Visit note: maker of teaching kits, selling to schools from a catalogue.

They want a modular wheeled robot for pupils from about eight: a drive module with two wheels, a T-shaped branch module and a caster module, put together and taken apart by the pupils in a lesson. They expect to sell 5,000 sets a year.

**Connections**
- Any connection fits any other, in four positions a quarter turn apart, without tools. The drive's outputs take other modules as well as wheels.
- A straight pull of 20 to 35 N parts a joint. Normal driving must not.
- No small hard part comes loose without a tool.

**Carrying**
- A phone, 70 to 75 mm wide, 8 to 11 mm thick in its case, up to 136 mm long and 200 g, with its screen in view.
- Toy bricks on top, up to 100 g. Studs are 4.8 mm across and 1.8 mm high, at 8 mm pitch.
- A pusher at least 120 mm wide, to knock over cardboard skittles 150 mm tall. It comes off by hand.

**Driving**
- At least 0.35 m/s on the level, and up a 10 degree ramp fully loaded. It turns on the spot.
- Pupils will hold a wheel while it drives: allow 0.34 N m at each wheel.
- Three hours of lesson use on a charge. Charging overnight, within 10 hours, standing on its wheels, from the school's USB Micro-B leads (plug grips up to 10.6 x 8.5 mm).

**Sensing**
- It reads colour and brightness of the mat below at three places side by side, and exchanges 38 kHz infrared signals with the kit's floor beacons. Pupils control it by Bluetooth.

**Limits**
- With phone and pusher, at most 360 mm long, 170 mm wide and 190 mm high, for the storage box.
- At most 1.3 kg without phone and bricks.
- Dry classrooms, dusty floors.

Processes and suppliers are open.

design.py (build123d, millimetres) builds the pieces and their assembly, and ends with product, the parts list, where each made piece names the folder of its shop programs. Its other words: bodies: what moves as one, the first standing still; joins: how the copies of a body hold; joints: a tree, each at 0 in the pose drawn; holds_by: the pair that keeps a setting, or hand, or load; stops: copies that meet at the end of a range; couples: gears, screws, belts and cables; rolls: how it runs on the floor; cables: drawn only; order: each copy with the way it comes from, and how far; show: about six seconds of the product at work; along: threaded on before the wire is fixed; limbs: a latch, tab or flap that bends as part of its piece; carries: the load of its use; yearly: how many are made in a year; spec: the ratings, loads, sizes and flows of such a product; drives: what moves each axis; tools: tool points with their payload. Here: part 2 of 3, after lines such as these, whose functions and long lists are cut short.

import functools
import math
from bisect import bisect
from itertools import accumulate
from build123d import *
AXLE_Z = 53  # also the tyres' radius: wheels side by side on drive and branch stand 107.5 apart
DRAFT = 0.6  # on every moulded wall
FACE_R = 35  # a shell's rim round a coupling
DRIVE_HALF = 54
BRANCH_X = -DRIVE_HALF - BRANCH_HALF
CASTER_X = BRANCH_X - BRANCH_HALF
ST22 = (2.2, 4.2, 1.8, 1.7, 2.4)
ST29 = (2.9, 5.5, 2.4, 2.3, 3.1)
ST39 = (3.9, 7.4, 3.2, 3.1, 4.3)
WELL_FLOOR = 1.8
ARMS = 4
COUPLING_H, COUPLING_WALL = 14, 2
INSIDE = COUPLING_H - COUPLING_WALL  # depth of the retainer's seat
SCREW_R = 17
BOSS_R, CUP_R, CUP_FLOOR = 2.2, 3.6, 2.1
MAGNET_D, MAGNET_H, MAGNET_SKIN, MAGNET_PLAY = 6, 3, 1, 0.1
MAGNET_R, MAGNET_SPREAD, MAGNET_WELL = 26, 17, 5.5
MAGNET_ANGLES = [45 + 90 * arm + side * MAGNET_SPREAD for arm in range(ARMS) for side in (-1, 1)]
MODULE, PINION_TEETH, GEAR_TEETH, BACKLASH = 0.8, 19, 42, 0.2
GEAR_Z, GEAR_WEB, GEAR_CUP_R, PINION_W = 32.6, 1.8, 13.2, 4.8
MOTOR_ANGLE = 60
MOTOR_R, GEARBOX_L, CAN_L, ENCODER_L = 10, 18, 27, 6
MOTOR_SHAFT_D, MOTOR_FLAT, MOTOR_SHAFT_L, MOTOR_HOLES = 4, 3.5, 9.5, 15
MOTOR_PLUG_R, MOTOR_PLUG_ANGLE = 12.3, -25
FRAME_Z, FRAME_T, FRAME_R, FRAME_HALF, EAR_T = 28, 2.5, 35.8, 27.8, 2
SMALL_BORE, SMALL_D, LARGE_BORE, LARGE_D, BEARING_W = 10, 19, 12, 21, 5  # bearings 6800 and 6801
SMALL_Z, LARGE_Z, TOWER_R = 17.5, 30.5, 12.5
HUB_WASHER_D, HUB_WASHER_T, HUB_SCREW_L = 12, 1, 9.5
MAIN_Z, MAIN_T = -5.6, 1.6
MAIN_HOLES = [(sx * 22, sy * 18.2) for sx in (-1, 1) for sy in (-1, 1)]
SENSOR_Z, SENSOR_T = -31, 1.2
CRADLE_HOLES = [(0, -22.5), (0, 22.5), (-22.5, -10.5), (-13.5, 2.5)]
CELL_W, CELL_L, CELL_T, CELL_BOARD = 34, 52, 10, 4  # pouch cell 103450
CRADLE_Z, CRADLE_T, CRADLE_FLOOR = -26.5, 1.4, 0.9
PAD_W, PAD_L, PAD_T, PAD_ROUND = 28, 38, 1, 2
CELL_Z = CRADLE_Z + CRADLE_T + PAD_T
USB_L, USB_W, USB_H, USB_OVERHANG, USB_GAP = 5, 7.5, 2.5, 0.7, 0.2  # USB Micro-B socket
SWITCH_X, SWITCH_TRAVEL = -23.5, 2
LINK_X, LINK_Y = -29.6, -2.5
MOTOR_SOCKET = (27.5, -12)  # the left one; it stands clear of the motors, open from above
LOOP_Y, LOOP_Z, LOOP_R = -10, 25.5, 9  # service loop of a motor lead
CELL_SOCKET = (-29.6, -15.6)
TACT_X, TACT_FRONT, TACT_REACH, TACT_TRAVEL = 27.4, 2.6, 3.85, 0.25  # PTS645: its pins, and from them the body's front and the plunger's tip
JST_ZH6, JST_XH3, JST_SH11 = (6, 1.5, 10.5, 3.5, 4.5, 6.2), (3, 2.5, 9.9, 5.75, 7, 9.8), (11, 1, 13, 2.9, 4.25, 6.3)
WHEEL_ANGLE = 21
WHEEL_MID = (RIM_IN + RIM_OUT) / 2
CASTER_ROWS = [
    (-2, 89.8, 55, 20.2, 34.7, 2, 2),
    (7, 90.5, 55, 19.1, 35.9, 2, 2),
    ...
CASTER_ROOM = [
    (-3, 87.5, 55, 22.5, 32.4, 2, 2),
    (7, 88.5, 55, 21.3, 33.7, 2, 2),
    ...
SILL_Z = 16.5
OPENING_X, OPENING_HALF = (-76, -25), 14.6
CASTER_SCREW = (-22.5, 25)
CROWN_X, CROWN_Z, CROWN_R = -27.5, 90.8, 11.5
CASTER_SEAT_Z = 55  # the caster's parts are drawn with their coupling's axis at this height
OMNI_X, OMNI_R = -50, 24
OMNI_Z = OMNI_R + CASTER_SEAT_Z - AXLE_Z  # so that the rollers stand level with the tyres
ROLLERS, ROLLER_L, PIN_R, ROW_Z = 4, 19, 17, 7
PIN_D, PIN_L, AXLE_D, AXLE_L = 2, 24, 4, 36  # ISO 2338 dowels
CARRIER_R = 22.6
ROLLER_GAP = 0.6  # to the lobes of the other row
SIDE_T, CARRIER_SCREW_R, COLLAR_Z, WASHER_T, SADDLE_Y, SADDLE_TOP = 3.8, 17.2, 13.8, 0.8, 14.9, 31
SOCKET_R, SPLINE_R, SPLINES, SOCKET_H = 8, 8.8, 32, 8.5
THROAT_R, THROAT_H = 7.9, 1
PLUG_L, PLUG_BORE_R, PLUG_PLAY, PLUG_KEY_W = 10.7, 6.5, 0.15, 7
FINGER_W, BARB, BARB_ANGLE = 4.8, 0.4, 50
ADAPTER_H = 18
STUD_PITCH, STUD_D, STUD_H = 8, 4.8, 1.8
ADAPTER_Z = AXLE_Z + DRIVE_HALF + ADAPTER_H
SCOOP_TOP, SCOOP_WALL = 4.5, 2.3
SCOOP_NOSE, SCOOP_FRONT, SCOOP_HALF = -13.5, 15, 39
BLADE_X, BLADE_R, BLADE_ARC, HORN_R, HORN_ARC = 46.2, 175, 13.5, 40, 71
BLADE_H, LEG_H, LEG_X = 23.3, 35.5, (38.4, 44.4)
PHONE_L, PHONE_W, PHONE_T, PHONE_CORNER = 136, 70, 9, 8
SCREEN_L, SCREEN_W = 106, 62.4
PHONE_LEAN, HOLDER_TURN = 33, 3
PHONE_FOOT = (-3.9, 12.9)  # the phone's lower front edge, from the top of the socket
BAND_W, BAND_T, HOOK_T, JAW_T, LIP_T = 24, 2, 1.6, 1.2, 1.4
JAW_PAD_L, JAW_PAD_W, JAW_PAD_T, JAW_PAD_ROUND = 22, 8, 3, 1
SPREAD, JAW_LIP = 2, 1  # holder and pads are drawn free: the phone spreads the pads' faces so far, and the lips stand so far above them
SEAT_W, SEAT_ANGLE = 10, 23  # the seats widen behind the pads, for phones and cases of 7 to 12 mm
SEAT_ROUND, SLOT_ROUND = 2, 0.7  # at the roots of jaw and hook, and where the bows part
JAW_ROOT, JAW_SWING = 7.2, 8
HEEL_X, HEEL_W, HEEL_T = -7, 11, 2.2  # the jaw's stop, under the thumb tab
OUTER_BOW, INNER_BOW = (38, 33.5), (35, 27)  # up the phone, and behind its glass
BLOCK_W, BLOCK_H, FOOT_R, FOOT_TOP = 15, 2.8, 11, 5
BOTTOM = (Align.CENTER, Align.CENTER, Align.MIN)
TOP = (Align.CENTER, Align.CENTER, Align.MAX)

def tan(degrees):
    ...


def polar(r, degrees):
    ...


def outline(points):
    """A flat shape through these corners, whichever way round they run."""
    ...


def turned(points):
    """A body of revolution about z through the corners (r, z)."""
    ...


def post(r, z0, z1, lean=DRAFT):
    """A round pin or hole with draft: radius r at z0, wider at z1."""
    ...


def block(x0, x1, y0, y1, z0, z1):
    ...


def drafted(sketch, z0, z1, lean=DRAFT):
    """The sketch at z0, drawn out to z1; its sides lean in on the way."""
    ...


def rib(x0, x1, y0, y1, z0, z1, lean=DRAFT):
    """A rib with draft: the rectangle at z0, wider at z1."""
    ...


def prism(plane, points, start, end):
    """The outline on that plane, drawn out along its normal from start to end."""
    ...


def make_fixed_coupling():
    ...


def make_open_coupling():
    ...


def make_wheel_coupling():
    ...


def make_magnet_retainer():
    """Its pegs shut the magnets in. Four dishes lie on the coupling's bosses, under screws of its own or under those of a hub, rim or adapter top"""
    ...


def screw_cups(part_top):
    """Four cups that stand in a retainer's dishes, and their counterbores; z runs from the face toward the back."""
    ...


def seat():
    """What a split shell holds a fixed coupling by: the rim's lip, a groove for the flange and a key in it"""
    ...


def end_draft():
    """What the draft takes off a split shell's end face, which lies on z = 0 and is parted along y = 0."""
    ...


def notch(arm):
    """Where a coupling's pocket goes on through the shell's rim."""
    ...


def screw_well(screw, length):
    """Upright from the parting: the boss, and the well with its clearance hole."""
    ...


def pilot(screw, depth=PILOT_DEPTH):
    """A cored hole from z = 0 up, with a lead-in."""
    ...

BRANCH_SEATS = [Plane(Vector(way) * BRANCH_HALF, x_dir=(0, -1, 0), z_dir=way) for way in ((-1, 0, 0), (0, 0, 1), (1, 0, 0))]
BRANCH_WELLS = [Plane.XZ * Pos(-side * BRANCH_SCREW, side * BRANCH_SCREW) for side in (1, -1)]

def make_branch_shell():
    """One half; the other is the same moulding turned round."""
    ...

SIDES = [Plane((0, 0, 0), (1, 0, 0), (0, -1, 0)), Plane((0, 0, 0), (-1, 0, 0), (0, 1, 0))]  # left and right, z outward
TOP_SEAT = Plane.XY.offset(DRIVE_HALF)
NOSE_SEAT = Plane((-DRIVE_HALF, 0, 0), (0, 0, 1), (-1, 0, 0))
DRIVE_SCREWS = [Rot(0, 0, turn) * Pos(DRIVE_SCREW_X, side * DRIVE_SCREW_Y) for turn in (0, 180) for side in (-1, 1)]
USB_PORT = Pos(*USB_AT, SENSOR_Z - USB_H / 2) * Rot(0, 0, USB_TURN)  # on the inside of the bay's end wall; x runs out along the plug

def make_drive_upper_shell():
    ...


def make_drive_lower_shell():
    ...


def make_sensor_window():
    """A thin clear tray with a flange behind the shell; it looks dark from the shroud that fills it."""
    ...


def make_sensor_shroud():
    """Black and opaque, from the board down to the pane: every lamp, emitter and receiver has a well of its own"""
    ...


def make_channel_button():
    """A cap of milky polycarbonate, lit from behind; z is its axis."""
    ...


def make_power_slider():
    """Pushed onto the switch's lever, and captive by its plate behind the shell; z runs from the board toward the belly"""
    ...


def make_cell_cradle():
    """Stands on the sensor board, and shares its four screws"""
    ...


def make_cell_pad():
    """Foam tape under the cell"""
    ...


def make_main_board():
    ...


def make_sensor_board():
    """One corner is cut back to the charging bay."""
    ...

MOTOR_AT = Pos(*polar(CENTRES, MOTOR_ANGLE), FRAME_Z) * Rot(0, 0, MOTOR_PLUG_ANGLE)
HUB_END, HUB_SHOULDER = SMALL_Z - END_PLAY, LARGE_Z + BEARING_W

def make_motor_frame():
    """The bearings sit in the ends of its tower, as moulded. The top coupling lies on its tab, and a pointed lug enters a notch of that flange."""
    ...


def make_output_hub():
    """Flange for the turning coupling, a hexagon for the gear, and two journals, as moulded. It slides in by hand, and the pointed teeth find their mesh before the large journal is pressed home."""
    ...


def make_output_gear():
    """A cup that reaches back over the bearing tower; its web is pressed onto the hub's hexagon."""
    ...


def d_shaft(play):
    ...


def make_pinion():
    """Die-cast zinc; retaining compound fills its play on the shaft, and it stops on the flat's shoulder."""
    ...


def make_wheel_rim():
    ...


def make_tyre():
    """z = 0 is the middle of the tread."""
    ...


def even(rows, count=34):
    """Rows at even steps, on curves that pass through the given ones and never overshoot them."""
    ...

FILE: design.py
def caster_section(d, crown, seam, keel, half, full_above, full_below, count=18):
    """A closed outline across x, widest at the seam."""
    fine = []
    for k in range(401):
        c, s = math.sin(k * math.pi / 400), -math.cos(k * math.pi / 400)
        power, high = (full_above, crown - seam) if s > 0 else (full_below, seam - keel)
        size = (abs(c) ** power + abs(s) ** power) ** (1 / power)
        fine.append(Vector(-d, half * c / size, seam + high * s / size))
    run = [0, *accumulate((b - a).length for a, b in zip(fine, fine[1:]))]
    spots = [(bisect(run, s := run[-1] * k / count) - 1, s) for k in range(1, count)]
    side = [fine[i] + (fine[i + 1] - fine[i]) * ((s - run[i]) / (run[i + 1] - run[i])) for i, s in spots]
    points = [fine[0], *side, fine[-1], *(Vector(p.X, -p.Y, p.Z) for p in side[::-1])]
    return Wire([Edge.make_spline(points, periodic=True, parameters=list(range(2 * count + 1)))])


@functools.cache
def caster_body(share=0.0):
    """The lofted skin (share 0), the room inside it (1), or a surface between them."""
    rows = [[u + share * (v - u) for u, v in zip(a, b)] for a, b in zip(CASTER_ROWS, CASTER_ROOM)]
    return Solid.make_loft([caster_section(*row) for row in even(rows)])


@functools.cache
def above_seam(lift=0.0):
    """All that lies on the hood's side of the curved seam."""
    line = [(lift * 0.7 - row[0], row[2] - lift * 0.7) for row in even(CASTER_ROWS, 24)]
    level = max(k for k, p in enumerate(line) if abs(p[1] - line[0][1]) < 1e-6)
    with BuildPart() as side:
        with BuildSketch(Plane.XZ):
            with BuildLine():
                Spline(*line[level:], tangents=[(-1, 0), Vector(line[-1]) - Vector(line[-2])])
                Polyline(line[-1], (line[-1][0], -60), (-160, -60), (-160, 160), (60, 160), (60, line[0][1]), line[level])
            make_face()
        extrude(amount=120, both=True)
    return side.part


CROWN = Pos(CROWN_X, 0, CROWN_Z) * Rot(0, 0, HOLDER_TURN)
CASTER_SEAT = Plane((0, 0, CASTER_SEAT_Z), (0, 0, 1), (1, 0, 0))
CASTER_SCREWS = [Pos(CASTER_SCREW[0], side * CASTER_SCREW[1], CASTER_SEAT_Z) for side in (-1, 1)]


@functools.cache
def caster_skin():
    with BuildPart() as skin:
        add(caster_body())
        add(block(-100, 0, -50, 50, SILL_Z, 100), mode=Mode.INTERSECT)
        with Locations(CASTER_SEAT):
            add(turned([(FACE_R - 1.3, 0.5), (FACE_R + 3, -3.8), (FACE_R + 3, 0.5)]), rotation=(0, 0, 200), mode=Mode.SUBTRACT)
            add(end_draft(), rotation=(0, 0, 90), mode=Mode.SUBTRACT)
    return skin.part


@functools.cache
def caster_room():
    with BuildPart() as room:
        add(caster_body(1))
        with Locations(CASTER_SEAT):
            add(seat(), mode=Mode.SUBTRACT)
    return room.part


def make_caster_hood():
    axle_top = OMNI_Z + AXLE_D / 2
    with BuildPart() as room:
        add(caster_room())
        with Locations(*CASTER_SCREWS):
            add(post(BOSS_R, -1, 40), mode=Mode.SUBTRACT)
        with Locations((CROWN_X, 0)):
            add(post(SPLINE_R + 1.6, CROWN_Z - SOCKET_H, 95), mode=Mode.SUBTRACT)
    with BuildPart() as flange:  # keys the strut into the saddle's slot and keeps it from buckling
        edge = [(AXLE_D / 2 - 0.25, axle_top), (AXLE_D / 2 - 0.2, SADDLE_TOP + 0.5), (4.5, 45), (5.1, 95)]
        add(prism(Plane.XZ, [(OMNI_X + side * x, z) for side in (1, -1) for x, z in edge[::side]], -40, 0))
        add(prism(Plane.YZ, [(SADDLE_Y, axle_top), (SADDLE_Y + 1.3, axle_top), (SADDLE_Y + 2, 95), (SADDLE_Y - 0.7, 95)], OMNI_X - 6, OMNI_X + 6), mode=Mode.INTERSECT)
    with BuildPart() as strut:  # holds the axle down in its saddle
        add(prism(Plane.YZ, [(SADDLE_Y, axle_top), (AXLE_L / 2, axle_top), (27, CASTER_SEAT_Z - 2), (33, CASTER_SEAT_Z + 8), (33, 95), (SADDLE_Y - 0.7, 95)], OMNI_X - 3, OMNI_X + 3))
        add(prism(Plane.XZ, [(OMNI_X - 0.7, axle_top - 1), (OMNI_X + 0.7, axle_top - 1), (OMNI_X + 1.4, 96), (OMNI_X - 1.4, 96)], -40, 0), mode=Mode.INTERSECT)
        add(flange.part)
        add(caster_body(0.5), mode=Mode.INTERSECT)
    with BuildPart() as part:
        add(caster_skin())
        with Locations((CROWN_X, 0)):
            add(turned([(0, CROWN_Z), (CROWN_R - 0.5, CROWN_Z), (CROWN_R, CROWN_Z - 0.5), (CROWN_R + 0.1, CROWN_Z - 3.2), (0, CROWN_Z - 3.2)]))
        add(room.part, mode=Mode.SUBTRACT)
        add(above_seam(), mode=Mode.INTERSECT)
        add([strut.part, strut.part.mirror(Plane.XZ)])
        with Locations(CASTER_SEAT):
            add(notch(0), mode=Mode.SUBTRACT)
            add(notch(3), mode=Mode.SUBTRACT)
        with Locations(*CASTER_SCREWS):
            add(pilot(ST22), mode=Mode.SUBTRACT)
        with Locations(CROWN):
            add(accessory_socket(), mode=Mode.SUBTRACT)
    return part.part


def make_caster_lower_shell():
    boss, well = screw_well(ST22, 45)
    down = [spot * Rot(180, 0, 0) for spot in CASTER_SCREWS]
    slot_r, top = AXLE_D / 2 + 0.05, SADDLE_TOP
    with BuildPart() as saddle:
        add(rib(OMNI_X - 6, OMNI_X + 6, SADDLE_Y + 0.1, SADDLE_Y + 1.8, top, SILL_Z))
        for side in (-1, 1):
            add(rib(OMNI_X + side * 4.3, OMNI_X + side * 5.8, SADDLE_Y + 1, 28, top - 0.5, SILL_Z), mode=Mode.ADD)
        with BuildSketch(Plane.XZ):
            with Locations((OMNI_X, OMNI_Z)):
                Circle(slot_r)
                add(outline([(-slot_r, 0), (slot_r, 0), (slot_r + 0.3, 6), (-slot_r - 0.3, 6)]))
        extrude(amount=-30, mode=Mode.SUBTRACT)
        add(rib(OMNI_X - 0.65, OMNI_X + 0.65, AXLE_L / 2 + 0.3, 28, OMNI_Z + 1.2, SILL_Z))  # stops the axle's end
    with BuildPart() as room:
        add(caster_room())
        split(bisect_by=Plane.XY.offset(SILL_Z + 2), keep=Keep.TOP)
        add([saddle.part, saddle.part.mirror(Plane.XZ)], mode=Mode.SUBTRACT)
        with Locations(*down):
            add(boss, mode=Mode.SUBTRACT)
    with BuildPart() as part:
        add(caster_skin())
        add(room.part, mode=Mode.SUBTRACT)
        add(above_seam(), mode=Mode.SUBTRACT)
        with Locations(CASTER_SEAT):
            add(notch(1), mode=Mode.SUBTRACT)
            add(notch(2), mode=Mode.SUBTRACT)
        with Locations(*down):
            add(well, mode=Mode.SUBTRACT)
        with BuildSketch(Plane.XY.offset(SILL_Z - 1)):
            with Locations((sum(OPENING_X) / 2, 0)):
                RectangleRounded(OPENING_X[1] - OPENING_X[0], 2 * OPENING_HALF, 7)
        extrude(amount=3.5, mode=Mode.SUBTRACT)
    return part.part


def star():
    """One row of the omni wheel: four lobes between the rollers' windows."""
    half, floor = ROLLER_L / 2 + 0.3, 2 * PIN_R - OMNI_R - 0.5
    with BuildSketch() as shape:
        Circle(CARRIER_R)
        with PolarLocations(0, ROLLERS):
            add(outline([(floor, -4), (floor + 1.9, -half), (30, -half), (30, half), (floor + 1.9, half), (floor, 4)]), mode=Mode.SUBTRACT)
    return shape.sketch


ROWS = [Location(), Rot(0, 0, 180 / ROLLERS) * Rot(180, 0, 0)]
PIN_SPOTS = [Rot(0, 0, 360 * k / ROLLERS) * Pos(PIN_R, 0, ROW_Z) * Rot(90, 0, 0) for k in range(ROLLERS)]
LOBES = [polar(CARRIER_SCREW_R, 360 * (k + 0.5) / ROLLERS) for k in range(ROLLERS)]


def roller_reliefs(row):
    """The room round that row's rollers, which hollows the backs of the other row's lobes"""
    r, half = OMNI_R - PIN_R + ROLLER_GAP, ROLLER_L / 2 - 2
    end_r = math.sqrt((OMNI_R + ROLLER_GAP) ** 2 - half**2) - PIN_R
    with BuildPart() as room:
        with BuildSketch(Plane.XZ):
            with BuildLine():
                ThreePointArc((end_r, -half), (r, 0), (end_r, half))
                Polyline((end_r, half), (0, half), (0, -half), (end_r, -half))
            make_face()
        revolve(axis=Axis.Z)
    return [(row * spot * room.part) & (row * block(-30, 30, -30, 30, 0, -ROW_Z)) for spot in PIN_SPOTS]


def make_roller_carrier():
    pocket = [Vector(p).rotate(Axis.Z, 90 * k) for k in range(ROLLERS) for p in ((7.7, -3.7), (7.7, 3.7), (9.5, 9), (9, 9.5))]
    with BuildPart() as row:
        add(drafted(star(), 0, ROW_Z))
        add(drafted(outline([(p.X, p.Y) for p in pocket]), ROW_Z, 1.2), mode=Mode.SUBTRACT)
        add(post(AXLE_D / 2 + 1.9, ROW_Z, 0.5))
        with Locations(*PIN_SPOTS):
            Cylinder(PIN_D / 2, PIN_L + 0.2, mode=Mode.SUBTRACT)
        with Locations(*LOBES):
            Cylinder(ST22[3] / 2, 2 * ROW_Z, mode=Mode.SUBTRACT)
    with BuildPart() as part:
        with Locations(*ROWS):
            add(row.part)
        for side in ROWS:
            add(roller_reliefs(side), mode=Mode.SUBTRACT)
        Cylinder(AXLE_D / 2 + 0.1, 30, mode=Mode.SUBTRACT)
    return part.part


def make_carrier_plate():
    with BuildPart() as part:
        add(drafted(star(), ROW_Z, ROW_Z + SIDE_T, 2))
        add(post(AXLE_D / 2 + 1.9, COLLAR_Z, ROW_Z + 1, 1))
        with Locations(*PIN_SPOTS):
            Cylinder(PIN_D / 2, PIN_L + 0.2, mode=Mode.SUBTRACT)
        with Locations(*LOBES):
            Cylinder(ST22[4] / 2, 30, mode=Mode.SUBTRACT)
        Cylinder(AXLE_D / 2 + 0.1, 30, mode=Mode.SUBTRACT)
    return part.part


def make_roller():
    half, bore = ROLLER_L / 2, PIN_D / 2 + 0.1
    end_r = math.sqrt(OMNI_R**2 - half**2) - PIN_R
    with BuildPart() as part:
        with BuildSketch(Plane.XZ) as section:
            with BuildLine():
                ThreePointArc((end_r, -half), (OMNI_R - PIN_R, 0), (end_r, half))
                Polyline((end_r, half), (bore + 0.08, half), (bore, 0), (bore + 0.08, -half), (end_r, -half))
            make_face()
            fillet([v for v in section.vertices() if v.X > 3], 0.6)
        revolve(axis=Axis.Z)
    return part.part


# ---------------------------------------------------------------- adapter, scoop, holder


def splines(play, end, top):
    serration = outline([polar((SOCKET_R if k % 2 else SPLINE_R) - play, 180 * k / SPLINES) for k in range(2 * SPLINES)])
    return drafted(serration, end, top, -DRAFT)


def accessory_socket():
    """Down from z = 0: a lead-in, splines, and a plain throat whose lower edge the barbs catch."""
    with BuildPart() as hole:
        add(splines(0, THROAT_H - SOCKET_H, 1))
        add(turned([(0, -SOCKET_H - 1), (THROAT_R, -SOCKET_H - 1), (THROAT_R, -1.4), (THROAT_R + 2.4, 1), (0, 1)]), rotation=(0, 0, 2))
    return hole.part


def accessory_plug():
    """Down from z = 0, before plug_bore parts it: two splined keys along y, and two barbed fingers along x that let go at 16 N"""
    shank, tip, root = THROAT_R - PLUG_PLAY, THROAT_R + BARB, 0.4
    ramp = lambda r: (r, (THROAT_R - r) / tan(BARB_ANGLE) - SOCKET_H)
    with BuildPart() as keys:
        add(splines(PLUG_PLAY, THROAT_H + 0.3 - SOCKET_H, root))
        add(rib(-PLUG_KEY_W / 2, PLUG_KEY_W / 2, -12, 12, -PLUG_L, 1), mode=Mode.INTERSECT)
    with BuildPart() as plug:
        add(turned([(0, root), (shank + (SOCKET_H + root) * tan(DRAFT), root), ramp(shank), ramp(tip), (tip, ramp(tip)[1] - 0.4), (shank - 0.1, -PLUG_L), (0, -PLUG_L)]), rotation=(0, 0, 90))
        add(rib(-12, 12, -FINGER_W / 2, FINGER_W / 2, -PLUG_L - 1, 1), mode=Mode.INTERSECT)
        add(keys.part)
    return plug.part


def plug_bore(top, end=-PLUG_L - 1):
    return post(PLUG_BORE_R - top * tan(DRAFT), top, end)


def make_adapter_top():
    """z runs from its coupling's face."""
    cups, bores = screw_cups(ADAPTER_H)
    grid = [(i - 3.5, j - 3.5) for i in range(8) for j in range(8)]
    studs = [(i * STUD_PITCH, j * STUD_PITCH, ADAPTER_H) for i, j in grid if 2.5 < math.hypot(i, j) < 4]
    with BuildPart() as part:
        with BuildSketch(Plane.XZ) as section:
            add(outline([(0, ADAPTER_H), (FACE_R, ADAPTER_H), (FACE_R + 0.1, COUPLING_H), (FACE_R - 2.2, COUPLING_H), (FACE_R - 2.3, ADAPTER_H - 2), (0, ADAPTER_H - 2)]))
            fillet(section.vertices().group_by(Axis.Y)[-1].sort_by(Axis.X)[-1], 1.6)
        revolve(axis=Axis.Z)
        add(cups)
        add(post(SPLINE_R + 1.6, ADAPTER_H - SOCKET_H, ADAPTER_H - 1))
        with Locations(*studs):
            Cylinder(STUD_D / 2, STUD_H, align=BOTTOM)
        chamfer(part.edges().group_by(Axis.Z)[-1], 0.25)
        with Locations(*studs):
            add(post(1.2, STUD_H - 1.6, -3), mode=Mode.SUBTRACT)  # cored from behind
        with Locations((0, 0, ADAPTER_H)):
            add(accessory_socket(), mode=Mode.SUBTRACT)
        add(bores, mode=Mode.SUBTRACT)
    return part.part


def on_blade(angle, off):
    """The point of the scoop's blade where it has turned so far from the y axis, off its middle line toward the hollow side."""
    knee = math.copysign(min(abs(angle), BLADE_ARC), angle)
    centre = Vector(BLADE_X + BLADE_R, 0) - Vector(polar(BLADE_R - HORN_R, -knee))
    return tuple(centre - Vector(polar(HORN_R - off, -angle)))[:2]


def make_scoop():
    """A three-cornered plate with a plug, two side walls with legs, and a curved blade. A knock on the blade levers the plug out before the thin corners yield."""
    bend = on_blade(BLADE_ARC, 0)[0] - 0.4
    leg_end, blade_end, half = SCOOP_TOP - LEG_H, SCOOP_TOP - BLADE_H, SCOOP_WALL / 2
    with BuildPart() as side:
        with BuildSketch(Plane.XZ.offset(-SCOOP_HALF)):
            with BuildLine():
                Polyline((bend, blade_end), (bend, SCOOP_TOP), (SCOOP_FRONT - 1.5, SCOOP_TOP), (SCOOP_FRONT - 1.4, 0))
                ThreePointArc((SCOOP_FRONT - 1.4, 0), (31.5, -11), (LEG_X[0], leg_end))
                Line((LEG_X[0], leg_end), (LEG_X[1], leg_end))
                ThreePointArc((LEG_X[1], leg_end), (LEG_X[1] + 1.6, leg_end + 7.6), (bend, blade_end))
            make_face()
        extrude(amount=2, both=True)
        add(rib(0, 60, SCOOP_HALF - half + LEG_H * tan(DRAFT), SCOOP_HALF + half - LEG_H * tan(DRAFT), leg_end, SCOOP_TOP), mode=Mode.INTERSECT)
    with BuildPart() as upturned:
        with BuildSketch() as plate:
            add(outline([(SCOOP_NOSE, 0), (SCOOP_FRONT - 2, -SCOOP_HALF - 0.8), (SCOOP_FRONT + 0.8, -SCOOP_HALF - 0.8), (SCOOP_FRONT + 0.8, SCOOP_HALF + 0.8), (SCOOP_FRONT - 2, SCOOP_HALF + 0.8)]))
            fillet(plate.vertices().sort_by(Axis.X)[0], 8)
        extrude(amount=SCOOP_TOP, taper=DRAFT)
        with BuildSketch():
            with BuildLine():
                for off in (half, -half):
                    ThreePointArc(*[on_blade(angle, off) for angle in (-BLADE_ARC, 0, BLADE_ARC)])
                    for way in (1, -1):
                        ThreePointArc(*[on_blade(way * angle, off) for angle in (BLADE_ARC, (BLADE_ARC + HORN_ARC) / 2, HORN_ARC)])
                for way in (1, -1):
                    Line(on_blade(way * HORN_ARC, half), on_blade(way * HORN_ARC, -half))
            make_face()
        extrude(amount=BLADE_H, taper=DRAFT)
    with BuildPart() as part:
        with Locations((0, 0, SCOOP_TOP)):
            add(upturned.part, rotation=(180, 0, 0))
        add([side.part, side.part.mirror(Plane.XZ)])
        with BuildSketch():  # cored from below
            add(outline([(SCOOP_NOSE + 5, 3.5), (SCOOP_NOSE + 5, -3.5), (SCOOP_FRONT - 1.4, 4.5 - SCOOP_HALF), (SCOOP_FRONT - 1.4, SCOOP_HALF - 4.5)]))
        extrude(amount=SCOOP_TOP - SCOOP_WALL, mode=Mode.SUBTRACT)
        add(post(SPLINE_R + 1.1, -STUD_H, SCOOP_TOP - 1))  # collar and plug
        with Locations((0, 0, -STUD_H)):
            add(accessory_plug(), rotation=(0, 0, 90))
            add(plug_bore(STUD_H + SCOOP_TOP - SCOOP_WALL), mode=Mode.SUBTRACT)
    return part.part


def on_phone(up, back):
    """x and z in the holder of a point so far up the phone from its lower edge, and so far behind its glass."""
    s, c = math.sin(math.radians(PHONE_LEAN)), math.cos(math.radians(PHONE_LEAN))
    return PHONE_FOOT[0] + up * s + back * c, PHONE_FOOT[1] + up * c - back * s


JAW_BED = SPREAD / 2 - JAW_PAD_T
HOOK_BED = PHONE_W - JAW_BED
JAW_HINGE = on_phone(JAW_BED - JAW_T / 2, JAW_ROOT)


def outer_bow():
    return (FOOT_R + 2, FOOT_TOP - 0.6), on_phone(*OUTER_BOW), on_phone(HOOK_BED + HOOK_T, SEAT_W + 2)


def make_phone_holder():
    """One springy moulding: two bows draw the hook down onto a phone of 69 to 78 mm, with 4 N on one of 70 and 24 N on the widest. The tab is the ramp for its lower edge; the jaw's heel lands on the foot before a thumb overbends it."""
    lip_h, rest, under, base = JAW_PAD_T + JAW_LIP, JAW_PAD_T + JAW_LIP + 0.6, JAW_BED - JAW_T, FOOT_TOP - 0.6
    channel = [(rest, SEAT_W + rest * tan(SEAT_ANGLE)), (0, SEAT_W), (0, 0), (lip_h, -0.1), (lip_h, -LIP_T + 0.3), (lip_h - 0.6, -LIP_T)]
    hook = [on_phone(*p) for p in ((HOOK_BED + HOOK_T, SEAT_W + 2), (HOOK_BED + HOOK_T, -1), (HOOK_BED + HOOK_T - 0.7, -LIP_T - 0.3), *((HOOK_BED - h, back) for h, back in channel[::-1]))]
    jaw = [on_phone(*p) for p in (*((JAW_BED + h, back) for h, back in channel), (JAW_BED - 0.1, -LIP_T - 0.2), (-5.3, -6.1), (-6.4, -5.1), (under, -0.6), (under, SEAT_W - 0.4))]
    jaw += [(jaw[-1][0] + 0.2, base), outer_bow()[0]]
    sole = FOOT_TOP + 0.2 + (JAW_HINGE[0] - HEEL_X) * math.sin(math.radians(JAW_SWING))
    with BuildSketch() as side:
        with BuildLine():
            outer = ThreePointArc(*outer_bow())
            Polyline(*hook)
            inner = ThreePointArc(hook[-1], on_phone(*INNER_BOW), jaw[0])
            Polyline(*jaw)
        make_face()
        fillet([side.vertices().sort_by_distance(on_phone(bed, SEAT_W))[0] for bed in (JAW_BED, HOOK_BED)], SEAT_ROUND)
    with BuildSketch() as crescent:
        with Locations(outer.edge().arc_center):
            Circle(outer.edge().radius - BAND_T)
        with Locations(inner.edge().arc_center):
            Circle(inner.edge().radius + BAND_T, mode=Mode.SUBTRACT)
        add(outline([on_phone(*p) for p in ((10, SEAT_W + 5), (-4, SEAT_W + 14), (-4, 50), (HOOK_BED - 3, 50), (HOOK_BED - 3, SEAT_W + 3))]), mode=Mode.INTERSECT)
        offset(amount=-SLOT_ROUND)
        offset(amount=SLOT_ROUND)
    with BuildSketch() as bows:
        add(side.sketch)
        add(crescent.sketch, mode=Mode.SUBTRACT)
    heel = drafted(outline([(HEEL_X, sole), (HEEL_X + HEEL_T, sole), on_phone(JAW_BED - JAW_T / 2, 0.4), on_phone(under, -1.8)]), 0, HEEL_W / 2)
    half = drafted(bows.sketch, 0, BAND_W / 2)
    underside = prism(Plane.YZ, [(0, 0), (15, 15 * tan(DRAFT)), (15, -5), (-15, -5), (-15, 15 * tan(DRAFT))], -15, 15)
    with BuildPart() as foot:
        add(turned([(0, FOOT_TOP + 0.3), (1, FOOT_TOP + 0.3), (FOOT_R - 0.4, FOOT_TOP), (FOOT_R, FOOT_TOP - 0.4), (FOOT_R, BLOCK_H - 1), (0, BLOCK_H - 1)]))
        with Locations((0, 0, BLOCK_H)):
            add(underside, mode=Mode.SUBTRACT)
        with BuildSketch(Plane.XY.offset(-1)):
            RectangleRounded(BLOCK_W, BLOCK_W, 1.5, rotation=45)
        extrude(amount=BLOCK_H + 1.5)
        add(underside, mode=Mode.SUBTRACT)
    with BuildPart() as part:
        add([half, half.mirror(Plane.XY), heel, heel.mirror(Plane.XY)], rotation=(90, 0, 0))
        add(foot.part)
        add(accessory_plug())
        add(plug_bore(FOOT_TOP - 1.4), mode=Mode.SUBTRACT)
    return part.part


def make_jaw_pad():
    """Self-adhesive cellular EPDM, ASTM D1056 2A3: the widest phone squeezes it nearly to half"""
    with BuildPart() as part:
        with BuildSketch():
            RectangleRounded(JAW_PAD_L, JAW_PAD_W, JAW_PAD_ROUND)
        extrude(amount=JAW_PAD_T)
    return part.part


# ---------------------------------------------------------------- bought parts


def make_phone():
    """The glass lies on z = 0; the earpiece is at +x."""
    with BuildPart() as part:
        with BuildSketch():
            RectangleRounded(PHONE_L, PHONE_W, PHONE_CORNER)
        extrude(amount=-PHONE_T)
        fillet(part.edges().group_by(Axis.Z)[0], 2.5)
        chamfer(part.edges().group_by(Axis.Z)[-1], 0.4)
        with BuildSketch():
            Rectangle(SCREEN_L, SCREEN_W)
            with Locations((60, 0)):
                SlotOverall(11, 1.2, rotation=90)
            with Locations((60, 10)):
                SlotOverall(5, 2.2, rotation=90)
            with Locations((60, -15), (60, -24)):
                Circle(1.7)
        extrude(amount=-0.8, mode=Mode.SUBTRACT)
        with Locations(Pos(PHONE_L / 2, 18.5, -3.6) * Rot(0, 90, 0)):
            Cylinder(1.8, 24, mode=Mode.SUBTRACT)  # 3.5 mm jack
        with BuildSketch(Plane.XZ.offset(-PHONE_W / 2)):
            with Locations((25, -3.4)):
                SlotOverall(9, 1.2)
        extrude(amount=0.6, mode=Mode.SUBTRACT)
        with BuildSketch(Plane.XZ.offset(PHONE_W / 2)):
            with Locations((24, -3)):
                SlotOverall(9, 1.8)
            with Locations((42, -3)):
                SlotOverall(18, 1.8)
        extrude(amount=0.5)
    return part.part


def make_phone_screen():
    with BuildPart() as part:
        Box(SCREEN_L, SCREEN_W, 0.8, align=TOP)
    return part.part


def pan_head_screw(size, length, point):
    d, head, high = size[:3]
    with BuildPart() as part:
        add(turned([(0, high), (0.33 * head, high), (head / 2, 0.55 * high), (head / 2, 0), (d / 2, 0), (d / 2, point - length), (max(d / 2 - point, 0.1 * d), -length), (0, -length)]))
        with Locations((0, 0, high)):
            Box(0.55 * head, 0.13 * head, 1.2 * high, mode=Mode.SUBTRACT)
            Box(0.13 * head, 0.55 * head, 1.2 * high, mode=Mode.SUBTRACT)
    return part.part


def make_cradle_screw():
    return pan_head_screw(ST22, 6.5, 1.76)


def make_shell_screw():
    return pan_head_screw(ST22, 9.5, 1.76)


def make_branch_screw():
    return pan_head_screw(ST29, 9.5, 2.32)


def make_hub_screw():
    return pan_head_screw(ST39, HUB_SCREW_L, 3.12)


def make_motor_screw():
    return pan_head_screw((2, 4, 1.6), 5, 0.24)


def rod(d, length, edge):
    with BuildPart() as part:
        Cylinder(d / 2, length, align=BOTTOM)
        chamfer(part.edges().filter_by(GeomType.CIRCLE), edge)
    return part.part


def make_magnet():
    return rod(MAGNET_D, MAGNET_H, 0.2)


def make_roller_pin():
    return rod(PIN_D, PIN_L, 0.2)


def make_caster_axle():
    return rod(AXLE_D, AXLE_L, 0.4)


def make_caster_washer():
    with BuildPart() as part:
        Cylinder(9 / 2, WASHER_T, align=BOTTOM)
        Hole(4.3 / 2)
    return part.part


def make_hub_washer():
    """Bears on the inner ring, so that pulling a wheel off loads the bearing only."""
    with BuildPart() as part:
        Cylinder(HUB_WASHER_D / 2, HUB_WASHER_T, align=BOTTOM)
        fillet(part.edges().filter_by(GeomType.CIRCLE).sort_by(Axis.Z)[-1], 0.2 * HUB_WASHER_T)
        Hole(ST39[4] / 2)
    return part.part


def outer_ring(bore, outside):
    """With its shields."""
    r, w, shield = outside / 2, BEARING_W, bore / 2 + 1.5
    with BuildPart() as part:
        add(turned([(shield, 0.3), (r - 1.4, 0.3), (r - 1.4, 0), (r, 0), (r, w), (r - 1.4, w), (r - 1.4, w - 0.3), (shield, w - 0.3)]))
    return part.part


def inner_ring(bore):
    r, w, edge = bore / 2, BEARING_W, 0.3
    with BuildPart() as part:
        add(turned([(r, edge), (r + edge, 0), (r + 1.45, 0), (r + 1.45, w), (r + edge, w), (r, w - edge)]))
    return part.part


def make_small_inner_ring():
    return inner_ring(SMALL_BORE)


def make_small_outer_ring():
    return outer_ring(SMALL_BORE, SMALL_D)


def make_large_inner_ring():
    return inner_ring(LARGE_BORE)


def make_large_outer_ring():
    return outer_ring(LARGE_BORE, LARGE_D)


ENCODER_Z = -GEARBOX_L - CAN_L


def make_gear_motor():
    """The gearbox's front lies on z = 0; the encoder's plug stands beside the can at +x."""
    with BuildPart() as part:
        add(turned([(0, 0.8), (3.5, 0.8), (3.5, 0), (MOTOR_R, 0), (MOTOR_R, -GEARBOX_L), (0, -GEARBOX_L)]))
        with BuildSketch(Plane.XY.offset(-GEARBOX_L)):
            Circle(MOTOR_R)
            Rectangle(15.4, 30, mode=Mode.INTERSECT)
        extrude(amount=-CAN_L)
        with BuildSketch(Plane.XY.offset(ENCODER_Z)):
            Circle(MOTOR_R)
            with Locations((MOTOR_PLUG_R - 2, 0)):
                Rectangle(4 + JST_ZH6[3], JST_ZH6[2])
        extrude(amount=-1.2)
        with Locations((MOTOR_PLUG_R, 0, ENCODER_Z)):
            Box(JST_ZH6[3], JST_ZH6[2], JST_ZH6[5], align=BOTTOM)
        add(turned([(0, ENCODER_Z), (1, ENCODER_Z), (1, ENCODER_Z - 3), (6, ENCODER_Z - 3), (6, ENCODER_Z - ENCODER_L), (0, ENCODER_Z - ENCODER_L)]))  # magnet disc
        with PolarLocations(8, 2, 135):
            with Locations((0, 0, ENCODER_Z - 1.2)):
                Box(1.5, 4, 4, align=TOP)  # Hall sensors
        with Locations((0, -MOTOR_HOLES / 2), (0, MOTOR_HOLES / 2)):
            Cylinder(1, 3.5, align=TOP, mode=Mode.SUBTRACT)
        Cylinder(MOTOR_SHAFT_D / 2 + 0.03, 12, mode=Mode.SUBTRACT)
    return part.part


def make_motor_shaft():
    with BuildPart() as part:
        add(post(MOTOR_SHAFT_D / 2, -5.9, GEAR_Z - FRAME_Z, 0))
        with BuildSketch():
            add(d_shaft(0))
        extrude(amount=MOTOR_SHAFT_L)
    return part.part


def make_cell():
    with BuildPart() as part:
        with Locations((0, -CELL_BOARD / 2)):
            Box(CELL_W, CELL_L - CELL_BOARD, CELL_T, align=BOTTOM)
        fillet(part.edges().filter_by(Axis.Y), 3)
        with Locations((0, (CELL_L - CELL_BOARD) / 2, 1)):
            Box(CELL_W - 1.5, CELL_BOARD, CELL_T - 4, align=BOTTOM)  # protection board under tape
    return part.part


def socket(size):
    """A shrouded, keyed header with the lead's plug in it; the row runs along x."""
    _, pitch, length, width, high, plugged = size
    with BuildPart() as part:
        Box(length, width, high, align=BOTTOM)
        Box(length - 1, width - 0.8, plugged, align=BOTTOM)
        with Locations((0, width / 2, high)):
            Box(pitch, 0.8, high, mode=Mode.SUBTRACT)  # key slot
    return part.part


def make_motor_socket():
    return socket(JST_ZH6)


def make_cell_socket():
    return socket(JST_XH3)


def make_link_socket():
    return socket(JST_SH11)


def make_usb_socket():
    """USB Micro-B, lying on its board at z = 0; the mouth is at x = 0 and looks toward +x."""
    half = USB_W / 2
    shell = [(half - 0.9, 0), (half, 0.95), (half, USB_H)]
    mouth = [(half - 1.05, 0.3), (half - 0.3, 1.1), (half - 0.3, USB_H - 0.35)]
    with BuildPart() as part:
        add(prism(Plane.YZ, shell + [(-y, z) for y, z in shell[::-1]], -USB_L, 0))
        add(prism(Plane.YZ, mouth + [(-y, z) for y, z in mouth[::-1]], -3.5, 0), mode=Mode.SUBTRACT)
        add(block(-3.6, -0.8, -2.5, 2.5, 1.25, 1.85))  # tongue
    return part.part


def make_tact_switch():
    """Right-angle type, with its two pins on x = 0; its plunger points to +x, 4 above the board."""
    with BuildPart() as part:
        add(block(-0.9, TACT_FRONT, -3.45, 3.45, 0, 7.4))
        add([block(-4.2, TACT_FRONT, side * 3.45, side * 3.75, 0, 6) for side in (-1, 1)])  # bracket
        with Locations(Pos(TACT_FRONT, 0, 4) * Rot(0, 90, 0)):
            Cylinder(1.8, 2 * (1.2 + TACT_TRAVEL), mode=Mode.SUBTRACT)
    return part.part


def make_tact_plunger():
    with BuildPart() as part:
        with Locations(Pos(TACT_REACH, 0, 4) * Rot(0, 90, 0)):
            Cylinder(1.75, TACT_REACH - TACT_FRONT + 1.2, align=TOP)
    return part.part


def make_power_switch():
    with BuildPart() as part:
        Box(8.5, 3.7, 3.5, align=BOTTOM)
        with Locations((0, 0, 3.5)):
            Box(2 + SWITCH_TRAVEL, 1.7, 2, mode=Mode.SUBTRACT)
    return part.part


def make_switch_lever():
    with BuildPart() as part:
        add(block(-1, 1, -0.75, 0.75, 2.55, 6.5))
    return part.part


# ---------------------------------------------------------------- where everything sits

FLIP = Rot(180, 0, 0)
DRIVE = Pos(0, 0, AXLE_Z)
BRANCH = Pos(BRANCH_X, 0, AXLE_Z)
HALVES = [BRANCH, BRANCH * Rot(0, 0, 180)]
CASTER = Pos(CASTER_X, 0, AXLE_Z - CASTER_SEAT_Z)
FRAMES = [DRIVE * side.location for side in SIDES]
HUBS = [frame * Rot(0, 0, WHEEL_ANGLE) for frame in FRAMES]
WHEELS = [hub * Pos(0, 0, DRIVE_HALF) for hub in HUBS]
MOTORS = [frame * MOTOR_AT for frame in FRAMES]

PINION_ANGLE = MOTOR_ANGLE + (MOTOR_ANGLE - WHEEL_ANGLE) * GEAR_TEETH / PINION_TEETH
SHAFTS = [motor * Rot(0, 0, PINION_ANGLE - MOTOR_PLUG_ANGLE) for motor in MOTORS]
ADAPTER = DRIVE * TOP_SEAT.location
FIXED_FACES = [CASTER * CASTER_SEAT.location, *(BRANCH * s.location for s in BRANCH_SEATS), DRIVE * NOSE_SEAT.location, ADAPTER]
OPEN_FACES = [*WHEELS, ADAPTER * FLIP]
WHEEL_FACES = [wheel * FLIP for wheel in WHEELS]
FACES = FIXED_FACES + OPEN_FACES + WHEEL_FACES
OMNI = CASTER * Pos(OMNI_X, 0, OMNI_Z) * Rot(90, 0, 0)
ROLLER_SPOTS = [OMNI * row * spot for row in ROWS for spot in PIN_SPOTS]
HOLDER = CASTER * CROWN
PHONE_X, PHONE_Z = on_phone(PHONE_W / 2, 0)
PHONE = HOLDER * Pos(PHONE_X, 0, PHONE_Z) * Rot(0, PHONE_LEAN - 90, 0) * Rot(0, 0, -90)
JAW_PADS = [PHONE * Rot(0, 0, turn) * Pos(0, JAW_BED - PHONE_W / 2, -0.6 - JAW_PAD_W / 2) * Rot(-90, 0, 0) for turn in (0, 180)]
MAIN_TOP = DRIVE * Pos(0, 0, MAIN_Z + MAIN_T)
SENSOR_TOP = DRIVE * Pos(0, 0, SENSOR_Z + SENSOR_T)
SENSOR_BOTTOM = DRIVE * Pos(0, 0, SENSOR_Z) * FLIP
ACROSS = Rot(0, 0, 90)
MOTOR_SOCKETS = [MAIN_TOP * Rot(0, 0, turn) * Pos(*MOTOR_SOCKET) * ACROSS for turn in (0, 180)]
LINK_SOCKETS = [side * Pos(LINK_X, LINK_Y) * ACROSS for side in (SENSOR_TOP, MAIN_TOP)]
SLIDER = SENSOR_BOTTOM * Pos(SWITCH_X - SWITCH_TRAVEL / 2, 0)


def numbered(name, numbers):
    return [f"{name}-{k}" for k in numbers]


def point_in(place, *local):
    return [round(v, 2) for v in (place * Pos(*local)).position]


def heading_in(place, *local):
    return [round(v, 4) for v in (place * Pos(*local)).position - place.position]


def put(names, come_from=(0, 0, 1), travel=60):
    return {"put": [names] if isinstance(names, str) else names, "from": list(come_from), "travel": travel}


def moulded(name, material="ABS", finish="white plastic", **more):
    return {name: {"folder": name.lower().replace(" ", "_"), "material": material, "finish": finish, **more}}


COUPLINGS = numbered("Fixed coupling", range(1, 7)) + numbered("Open coupling", (1, 2, 3)) + numbered("Wheel coupling", (1, 2))
CASTER_FACE, BRANCH_NOSE, BRANCH_TOP, BRANCH_REAR, DRIVE_NOSE, DRIVE_TOP, LEFT_ROTOR, RIGHT_ROTOR, ADAPTER_FACE, LEFT_WHEEL, RIGHT_WHEEL = range(len(FACES))
MATED = [(CASTER_FACE, BRANCH_NOSE), (BRANCH_REAR, DRIVE_NOSE), (DRIVE_TOP, ADAPTER_FACE), (LEFT_ROTOR, LEFT_WHEEL), (RIGHT_ROTOR, RIGHT_WHEEL)]
HANDS = ("left", "right")
UP, DOWN = (0, 0, 1), (0, 0, -1)


def magnets_of(face):
    count = len(MAGNET_ANGLES)
    return numbered("Magnet", range(face * count + 1, (face + 1) * count + 1))


def screws_of(face):
    first = (face - LEFT_ROTOR) * ARMS + 1
    return numbered("Coupling screw", range(first, first + ARMS))


def pieces_of(face):
    return [COUPLINGS[face], f"Magnet retainer-{face + 1}", *magnets_of(face)]


def wheel_body(side):
    faces = (LEFT_ROTOR + side, LEFT_WHEEL + side)
    single = [f"{name}-{side + 1}" for name in ("Output hub", "Output gear", "Hub washer", "Hub screw", "Small bearing inner ring", "Large bearing inner ring", "Wheel rim", "Tyre")]
    return single + [name for face in faces for name in pieces_of(face) + screws_of(face)]


def coupling_steps(face):
    back = heading_in(FACES[face], *DOWN)
    screws = [put(numbered("Retainer screw", (2 * face + 1, 2 * face + 2)), back, 20)] if face < len(FIXED_FACES) else []
    return {"group": f"coupling {face + 1}", "steps": [{"put": [COUPLINGS[face]]}, put(magnets_of(face), back, 20), put(f"Magnet retainer-{face + 1}", back, 20), *screws]}


def cartridge_steps(side):
    """One side's motor, gears, bearings and turning coupling on their frame, and its wheel."""
    hand, k, out, inward = HANDS[side], side + 1, heading_in(FRAMES[side], *UP), heading_in(FRAMES[side], *DOWN)
    rotor, wheel = LEFT_ROTOR + side, LEFT_WHEEL + side
    return [
        {"group": f"{hand} output", "steps": [{"put": [f"@coupling {rotor + 1}"]}, put(f"Output hub-{k}", inward, 20), put(screws_of(rotor), inward, 20), put(f"Output gear-{k}", inward, 30)]},
        {"group": f"{hand} cartridge", "steps": [
            {"put": [f"Motor frame-{k}"]},
            put([f"Small bearing outer ring-{k}", f"Small bearing inner ring-{k}"], inward, 15),
            put([f"Large bearing outer ring-{k}", f"Large bearing inner ring-{k}"], out, 15),
            put([f"Gear motor-{k}", f"Motor shaft-{k}"], inward, 30),
            put(numbered("Motor screw", (2 * k - 1, 2 * k)), out, 15),
            put(f"Pinion-{k}", out, 15),
            put(f"@{hand} output", out, 30),
            put(f"Hub washer-{k}", inward, 50),
            put(f"Hub screw-{k}", inward, 50)]},
        {"group": f"{hand} wheel", "steps": [{"put": [f"Wheel rim-{k}"]}, put(f"@coupling {wheel + 1}", inward, 30), put(screws_of(wheel), out, 20), put(f"Tyre-{k}", out, 40)]},
    ]


def row_steps(row):
    out, first = heading_in(OMNI * ROWS[row], *UP), row * ROLLERS + 1
    ours = range(first, first + ROLLERS)
    return [put([f"@roller {k}" for k in ours], out, 20), put(f"Carrier plate-{row + 1}", out, 20), put(numbered("Carrier screw", ours), out, 20)]


def wire(d, colour, *stations):
    return {"d": d, "finish": f"{colour} plastic", "through": [["chassis", at, list(heading)] for at, heading in stations]}


def ways(size):
    count, pitch = size[:2]
    return [(k - (count - 1) / 2) * pitch for k in range(count)]


def motor_lead(side):
    """Six wires of 90 mm with a service loop beside the motor: a cartridge lifts 65 mm, clear of the shell, with its lead plugged in."""
    colours = ("red", "black", "yellow", "green", "blue", "white")
    motor, header, half = MOTORS[side], MOTOR_SOCKETS[side], DRIVE * Rot(0, 0, 180 * side)
    quarters = ((24.5, 270), (24.8, 180), (27.3, 90), (29.5, 0))  # x and angle round the loop
    loop = lambda r: [(point_in(half, x, LOOP_Y + polar(r, angle)[0], LOOP_Z + polar(r, angle)[1]), heading_in(half, 0, *polar(1, angle - 90))) for x, angle in quarters]
    return [wire(0.8, colour, (point_in(motor, MOTOR_PLUG_R, off, ENCODER_Z + JST_ZH6[5]), heading_in(motor, *UP)), *loop(LOOP_R - 0.6 * off), (point_in(header, -off, 0, JST_ZH6[5]), DOWN))
            for off, colour in zip(ways(JST_ZH6), colours)]


def over_the_nose(x, y, top, turn):
    """Up past the main board's nose, and over into a socket, with slack to pull its plug."""
    far, high = x - 2 * turn, top + turn
    return [(point_in(DRIVE, far, y, MAIN_Z - 1), UP), (point_in(DRIVE, far, y, high), UP), (point_in(DRIVE, x - turn, y, high + turn), (1, 0, 0)), (point_in(DRIVE, x, y, high), DOWN), (point_in(DRIVE, x, y, top), DOWN)]


def cell_lead():
    """Thermistor, minus and plus, in 22 AWG: between two of the shell's posts to the main board."""
    x, y = CELL_SOCKET
    return [wire(1.3, colour, (point_in(DRIVE, 0.75 - CELL_W / 2, (CELL_BOARD - CELL_L) / 2, CELL_Z + 4.4 + off * 0.56), (-1, 0, 0)),
                 (point_in(DRIVE, -28, -22 + off * 0.4, CELL_Z + 6 + off * 0.5), (-0.85, 0.4, 0.35)), *over_the_nose(x, y + off, MAIN_Z + MAIN_T + JST_XH3[5], 4))
            for off, colour in zip(ways(JST_XH3), ("yellow", "black", "red"))]


def link_lead():
    """Eleven wires from the sensor board."""
    low, top = SENSOR_Z + SENSOR_T + JST_SH11[5], MAIN_Z + MAIN_T + JST_SH11[5]
    return [wire(0.7, "grey", (point_in(DRIVE, LINK_X, LINK_Y + off, low), UP), *over_the_nose(LINK_X, LINK_Y + off, top, 3.5)) for off in ways(JST_SH11)]


if __name__ == "__main__":
    fixed_coupling, open_coupling, wheel_coupling, retainer, magnet = make_fixed_coupling(), make_open_coupling(), make_wheel_coupling(), make_magnet_retainer(), make_magnet()
    branch_shell, motor_frame, hub, hub_washer, gear, pinion = make_branch_shell(), make_motor_frame(), make_output_hub(), make_hub_washer(), make_output_gear(), make_pinion()
    rim, tyre, plate, roller, pin, washer = make_wheel_rim(), make_tyre(), make_carrier_plate(), make_roller(), make_roller_pin(), make_caster_washer()
    motor, shaft, small_inner, small_outer, large_inner, large_outer = make_gear_motor(), make_motor_shaft(), make_small_inner_ring(), make_small_outer_ring(), make_large_inner_ring(), make_large_outer_ring()
    cradle_screw, shell_screw, branch_screw, hub_screw, motor_screw = make_cradle_screw(), make_shell_screw(), make_branch_screw(), make_hub_screw(), make_motor_screw()
    motor_socket, link_socket, jaw_pad = make_motor_socket(), make_link_socket(), make_jaw_pad()
    head = Pos(0, 0, WELL_FLOOR)
    assembly = Compound(children=[
        DRIVE * make_drive_lower_shell(),  # Drive lower shell-1
        DRIVE * make_drive_upper_shell(),  # Drive upper shell-1
        *[half * branch_shell for half in HALVES],  # Branch shell
        CASTER * make_caster_hood(),  # Caster hood-1
        CASTER * make_caster_lower_shell(),  # Caster lower shell-1
        *[face * fixed_coupling for face in FIXED_FACES],  # Fixed coupling
        *[face * open_coupling for face in OPEN_FACES],  # Open coupling
        *[face * wheel_coupling for face in WHEEL_FACES],  # Wheel coupling
        *[face * retainer for face in FACES],  # Magnet retainer
        *[face * Pos(*polar(MAGNET_R, angle), -MAGNET_SKIN - MAGNET_H) * magnet for face in FACES for angle in MAGNET_ANGLES],  # Magnet
        *[frame * motor_frame for frame in FRAMES],  # Motor frame
        *[at * motor for at in MOTORS],  # Gear motor
        *[at * shaft for at in SHAFTS],  # Motor shaft
        *[at * Pos(0, 0, GEAR_Z - FRAME_Z) * pinion for at in SHAFTS],  # Pinion
        *[at * Pos(0, side * MOTOR_HOLES / 2, FRAME_T) * motor_screw for at in MOTORS for side in (-1, 1)],  # Motor screw
        *[frame * Pos(0, 0, SMALL_Z) * small_outer for frame in FRAMES],  # Small bearing outer ring
        *[frame * Pos(0, 0, SMALL_Z) * small_inner for frame in FRAMES],  # Small bearing inner ring
        *[frame * Pos(0, 0, LARGE_Z) * large_outer for frame in FRAMES],  # Large bearing outer ring
        *[frame * Pos(0, 0, LARGE_Z) * large_inner for frame in FRAMES],  # Large bearing inner ring
        *[at * hub for at in HUBS],  # Output hub
        *[at * gear for at in HUBS],  # Output gear
        *[at * Pos(0, 0, HUB_END) * FLIP * hub_washer for at in HUBS],  # Hub washer
        *[at * Pos(0, 0, HUB_END - HUB_WASHER_T) * FLIP * hub_screw for at in HUBS],  # Hub screw
        *[wheel * rim for wheel in WHEELS],  # Wheel rim
        *[wheel * Pos(0, 0, WHEEL_MID) * tyre for wheel in WHEELS],  # Tyre
        *[face * FLIP * Pos(*polar(SCREW_R, 45 + 90 * arm), INSIDE + CUP_FLOOR) * shell_screw for face in OPEN_FACES + WHEEL_FACES for arm in range(ARMS)],  # Coupling screw
        *[face * FLIP * Pos(*polar(SCREW_R, angle), INSIDE) * shell_screw for face in FIXED_FACES for angle in (45, 225)],  # Retainer screw
        *[half * well * head * branch_screw for half in HALVES for well in map(Location, BRANCH_WELLS)],  # Branch screw
        *[DRIVE * well * head * shell_screw for well in DRIVE_SCREWS],  # Drive screw
        *[CASTER * spot * FLIP * head * shell_screw for spot in CASTER_SCREWS],  # Caster screw
        DRIVE * make_sensor_window(),  # Sensor window-1
        DRIVE * make_sensor_shroud(),  # Sensor shroud-1
        DRIVE * Pos(0, 0, SENSOR_Z) * make_sensor_board(),  # Sensor board-1
        DRIVE * Pos(0, 0, MAIN_Z) * make_main_board(),  # Main board-1
        DRIVE * make_cell_cradle(),  # Cell cradle-1
        DRIVE * Pos(0, 0, CELL_Z - PAD_T) * make_cell_pad(),  # Cell pad-1
        DRIVE * Pos(0, 0, CELL_Z) * Rot(0, 0, 180) * make_cell(),  # Cell-1
        *[SENSOR_TOP * Pos(*spot, CRADLE_FLOOR) * cradle_screw for spot in CRADLE_HOLES],  # Cradle screw
        *[MAIN_TOP * Pos(*spot) * shell_screw for spot in MAIN_HOLES],  # Main board screw
        *[at * motor_socket for at in MOTOR_SOCKETS],  # Motor socket
        *[at * link_socket for at in LINK_SOCKETS],  # Link socket
        MAIN_TOP * Pos(*CELL_SOCKET) * ACROSS * make_cell_socket(),  # Cell socket-1
        DRIVE * USB_PORT * Pos(-USB_GAP, 0, USB_H / 2) * FLIP * make_usb_socket(),  # USB socket-1
        SENSOR_BOTTOM * Pos(SWITCH_X, 0) * make_power_switch(),  # Power switch-1
        SLIDER * make_switch_lever(),  # Switch lever-1
        SLIDER * make_power_slider(),  # Power slider-1
        MAIN_TOP * Pos(TACT_X, 0) * make_tact_switch(),  # Tact switch-1
        MAIN_TOP * Pos(TACT_X, 0) * make_tact_plunger(),  # Tact plunger-1
        DRIVE * Rot(0, 90, 0) * make_channel_button(),  # Channel button-1
        OMNI * make_roller_carrier(),  # Roller carrier-1
        *[OMNI * row * plate for row in ROWS],  # Carrier plate
        *[spot * roller for spot in ROLLER_SPOTS],  # Roller
        *[spot * Pos(0, 0, -PIN_L / 2) * pin for spot in ROLLER_SPOTS],  # Roller pin
        *[OMNI * row * Pos(*lobe, ROW_Z + SIDE_T) * shell_screw for row in ROWS for lobe in LOBES],  # Carrier screw
        OMNI * Pos(0, 0, -AXLE_L / 2) * make_caster_axle(),  # Caster axle-1
        *[OMNI * row * Pos(0, 0, COLLAR_Z + 0.1) * washer for row in ROWS],  # Caster washer
        ADAPTER * make_adapter_top(),  # Adapter top-1
        Pos(0, 0, ADAPTER_Z + STUD_H) * make_scoop(),  # Scoop-1
        HOLDER * make_phone_holder(),  # Phone holder-1
        *[at * jaw_pad for at in JAW_PADS],  # Jaw pad
        PHONE * make_phone(),  # Phone-1
        PHONE * make_phone_screen(),  # Phone screen-1
    ])

GEAR_MOTOR = {"bought": "DC gear motor 20 mm, 6 V, spur gearbox 63:1, 150 rpm, 0.1 N m at 0.43 A, Hall encoder", "finish": "steel", "material": "steel"}
TACT_SWITCH = {"bought": "tact switch PTS645, right angle, 12 V 50 mA", "finish": "black plastic", "material": "PA6"}
SLIDE_SWITCH = {"bought": "slide switch SPDT, 8.5 x 3.7, 2 mm travel, lever 3, 50 V 0.5 A", "finish": "black plastic", "material": "PA6"}
SMARTPHONE = {"bought": "smartphone 136 x 70 x 9", "material": "glass", "prop": True}
HEADER = {"finish": "beige plastic", "material": "PA6"}
ROLLER_COUNT = range(1, len(ROLLER_SPOTS) + 1)

product = {
    "name": "Fable modular classroom robot: drive module, T branch and caster",
    "yearly": 5000,
    "pieces": {
        **moulded("Drive lower shell"), **moulded("Drive upper shell"), **moulded("Branch shell"), **moulded("Caster hood"), **moulded("Caster lower shell"),
        **moulded("Fixed coupling"), **moulded("Open coupling"), **moulded("Wheel coupling"), **moulded("Magnet retainer"),
        **moulded("Motor frame", "PA6-GF30", "black plastic"),
        **moulded("Output hub", "acetal (POM)"), **moulded("Output gear", "acetal (POM)"), **moulded("Pinion", "zinc", "zinc"),
        **moulded("Wheel rim"), **moulded("Tyre", "rubber NR", "black rubber"),
        **moulded("Sensor window", "PC", "clear"), **moulded("Sensor shroud", finish="black plastic"), **moulded("Channel button", "PC"), **moulded("Power slider"), **moulded("Cell cradle"),
        **moulded("Roller carrier", "PA6-GF30", "#4a4c52 plastic"), **moulded("Carrier plate", "PA6-GF30", "#4a4c52 plastic"), **moulded("Roller", "TPU", "#d62c14 plastic"),
        **moulded("Adapter top"), **moulded("Scoop", finish="#128fb4 plastic"), **moulded("Phone holder", "PC-ABS"),
        "Cell pad": {"folder": "cell_pad", "material": "foam", "finish": "black foam"},
        "Jaw pad": {"folder": "jaw_pad", "material": "foam", "finish": "light grey foam"},
        "Main board": {"folder": "main_board", "material": "FR4", "finish": "green plastic"},
        "Sensor board": {"folder": "sensor_board", "material": "FR4", "finish": "green plastic"},
        "Magnet": {"bought": "MAGNET 6x3"},
        "Gear motor": {**GEAR_MOTOR, "grams": 45, "threads": [{"male": False, "d": 2, "pitch": 0.4, "from": [0, y, 0], "to": [0, y, -3.5]} for y in (-MOTOR_HOLES / 2, MOTOR_HOLES / 2)]},
        "Motor shaft": {**GEAR_MOTOR, "grams": 1.5},
        "Motor screw": {"bought": "ISO7045 M2x5"},  # with a thread-locking patch
        **{f"{size} bearing {ring} ring": {"bought": f"BEARING {number}"} for size, number in (("Small", 6800), ("Large", 6801)) for ring in ("outer", "inner")},
        "Hub washer": {"bought": "large or penny washer ISO7093 M4, 12 x 1, zinc steel", "material": "mild steel", "finish": "zinc steel", "grams": 0.77},
        "Hub screw": {"bought": "TAPPING 3.9x9.5"},
        "Branch screw": {"bought": "TAPPING 2.9x9.5"},
        **{name: {"bought": "TAPPING 2.2x9.5"} for name in ("Drive screw", "Caster screw", "Carrier screw", "Coupling screw", "Retainer screw", "Main board screw")},
        "Cradle screw": {"bought": "TAPPING 2.2x6.5"},
        "Roller pin": {"bought": "ISO2338 2x24"},
        "Caster axle": {"bought": "ISO2338 4x36"},
        "Caster washer": {"bought": "NYLON M4"},
        "Cell": {"bought": "lithium polymer pouch cell 103450, 3.7 V 2000 mAh, 4 A, with protection circuit and thermistor", "finish": "aluminium", "material": "aluminium", "grams": 36},
        "Motor socket": {"bought": "connector JST ZH, 6 ways, 1 A, keyed header with plug", **HEADER, "grams": 0.4},
        "Link socket": {"bought": "connector JST SH, 11 ways, 1 A, keyed header with plug", **HEADER, "grams": 0.3},
        "Cell socket": {"bought": "connector JST XH, 3 ways, 3 A, keyed header with plug", **HEADER, "grams": 0.7},
        "USB socket": {"bought": "USB Micro-B socket, right angle, with through-hole legs, 5 V", "finish": "steel", "material": "steel", "grams": 0.4},
        "Power switch": {**SLIDE_SWITCH, "grams": 0.4},
        "Switch lever": {**SLIDE_SWITCH, "grams": 0.05},
        "Tact switch": {**TACT_SWITCH, "grams": 0.5},
        "Tact plunger": {**TACT_SWITCH, "grams": 0.05},
        "Phone": {**SMARTPHONE, "finish": "white plastic", "grams": 122},
        "Phone screen": {**SMARTPHONE, "finish": "black plastic", "grams": 13},
    },
    "bodies": {
        "chassis": [],
        **{f"{hand} wheel": wheel_body(side) for side, hand in enumerate(HANDS)},
        **{f"{hand} rotor": [f"Motor shaft-{side + 1}", f"Pinion-{side + 1}"] for side, hand in enumerate(HANDS)},
        "caster wheel": ["Roller carrier-1", "Carrier plate-1", "Carrier plate-2", *numbered("Roller pin", ROLLER_COUNT), *numbered("Carrier screw", ROLLER_COUNT)],
        **{f"roller {k}": [f"Roller-{k}"] for k in ROLLER_COUNT},
        "button": ["Channel button-1", "Tact plunger-1"],  # the cap only lies on the plunger, which stays put while the cap floats out
        "slider": ["Power slider-1", "Switch lever-1"],
    },
    "joins": [
        *[[COUPLINGS[a], COUPLINGS[b], "magnet"] for a, b in MATED],  # eight pairs, north to south, through the two faces' skins
        *[[f"{inner}-{k}", f"{outer}-{k}", "press"] for k in (1, 2) for inner, outer in (("Output hub", "Output gear"), ("Wheel rim", "Tyre"))],  # the tyre is stretched over the rim's rib
        *[[f"Motor shaft-{k}", f"Pinion-{k}", "glue"] for k in (1, 2)],  # retaining compound; the flat carries the torque
        *[[f"{ring}-{k}", f"{seat}-{k}", "press"] for k in (1, 2) for ring, seat in (("Small bearing outer ring", "Motor frame"), ("Large bearing outer ring", "Motor frame"), ("Large bearing inner ring", "Output hub"))],
        *[[name, "Main board-1", "solder"] for name in ("Motor socket-1", "Motor socket-2", "Link socket-2", "Cell socket-1", "Tact switch-1")],
        *[[name, "Sensor board-1", "solder"] for name in ("Link socket-1", "USB socket-1", "Power switch-1")],
        ["Cell pad-1", "Cell cradle-1", "glue"], ["Cell-1", "Cell pad-1", "glue"],  # double-sided foam tape
        ["Power slider-1", "Switch lever-1", "press"],
        ["Scoop-1", "Adapter top-1", "snap"],  # both plugs pull out by hand over their ramps
        ["Phone holder-1", "Caster hood-1", "snap"],
        *[[name, "Phone holder-1", "glue"] for name in numbered("Jaw pad", (1, 2))],
        ["Phone-1", "Phone holder-1", "clamp"],
    ],
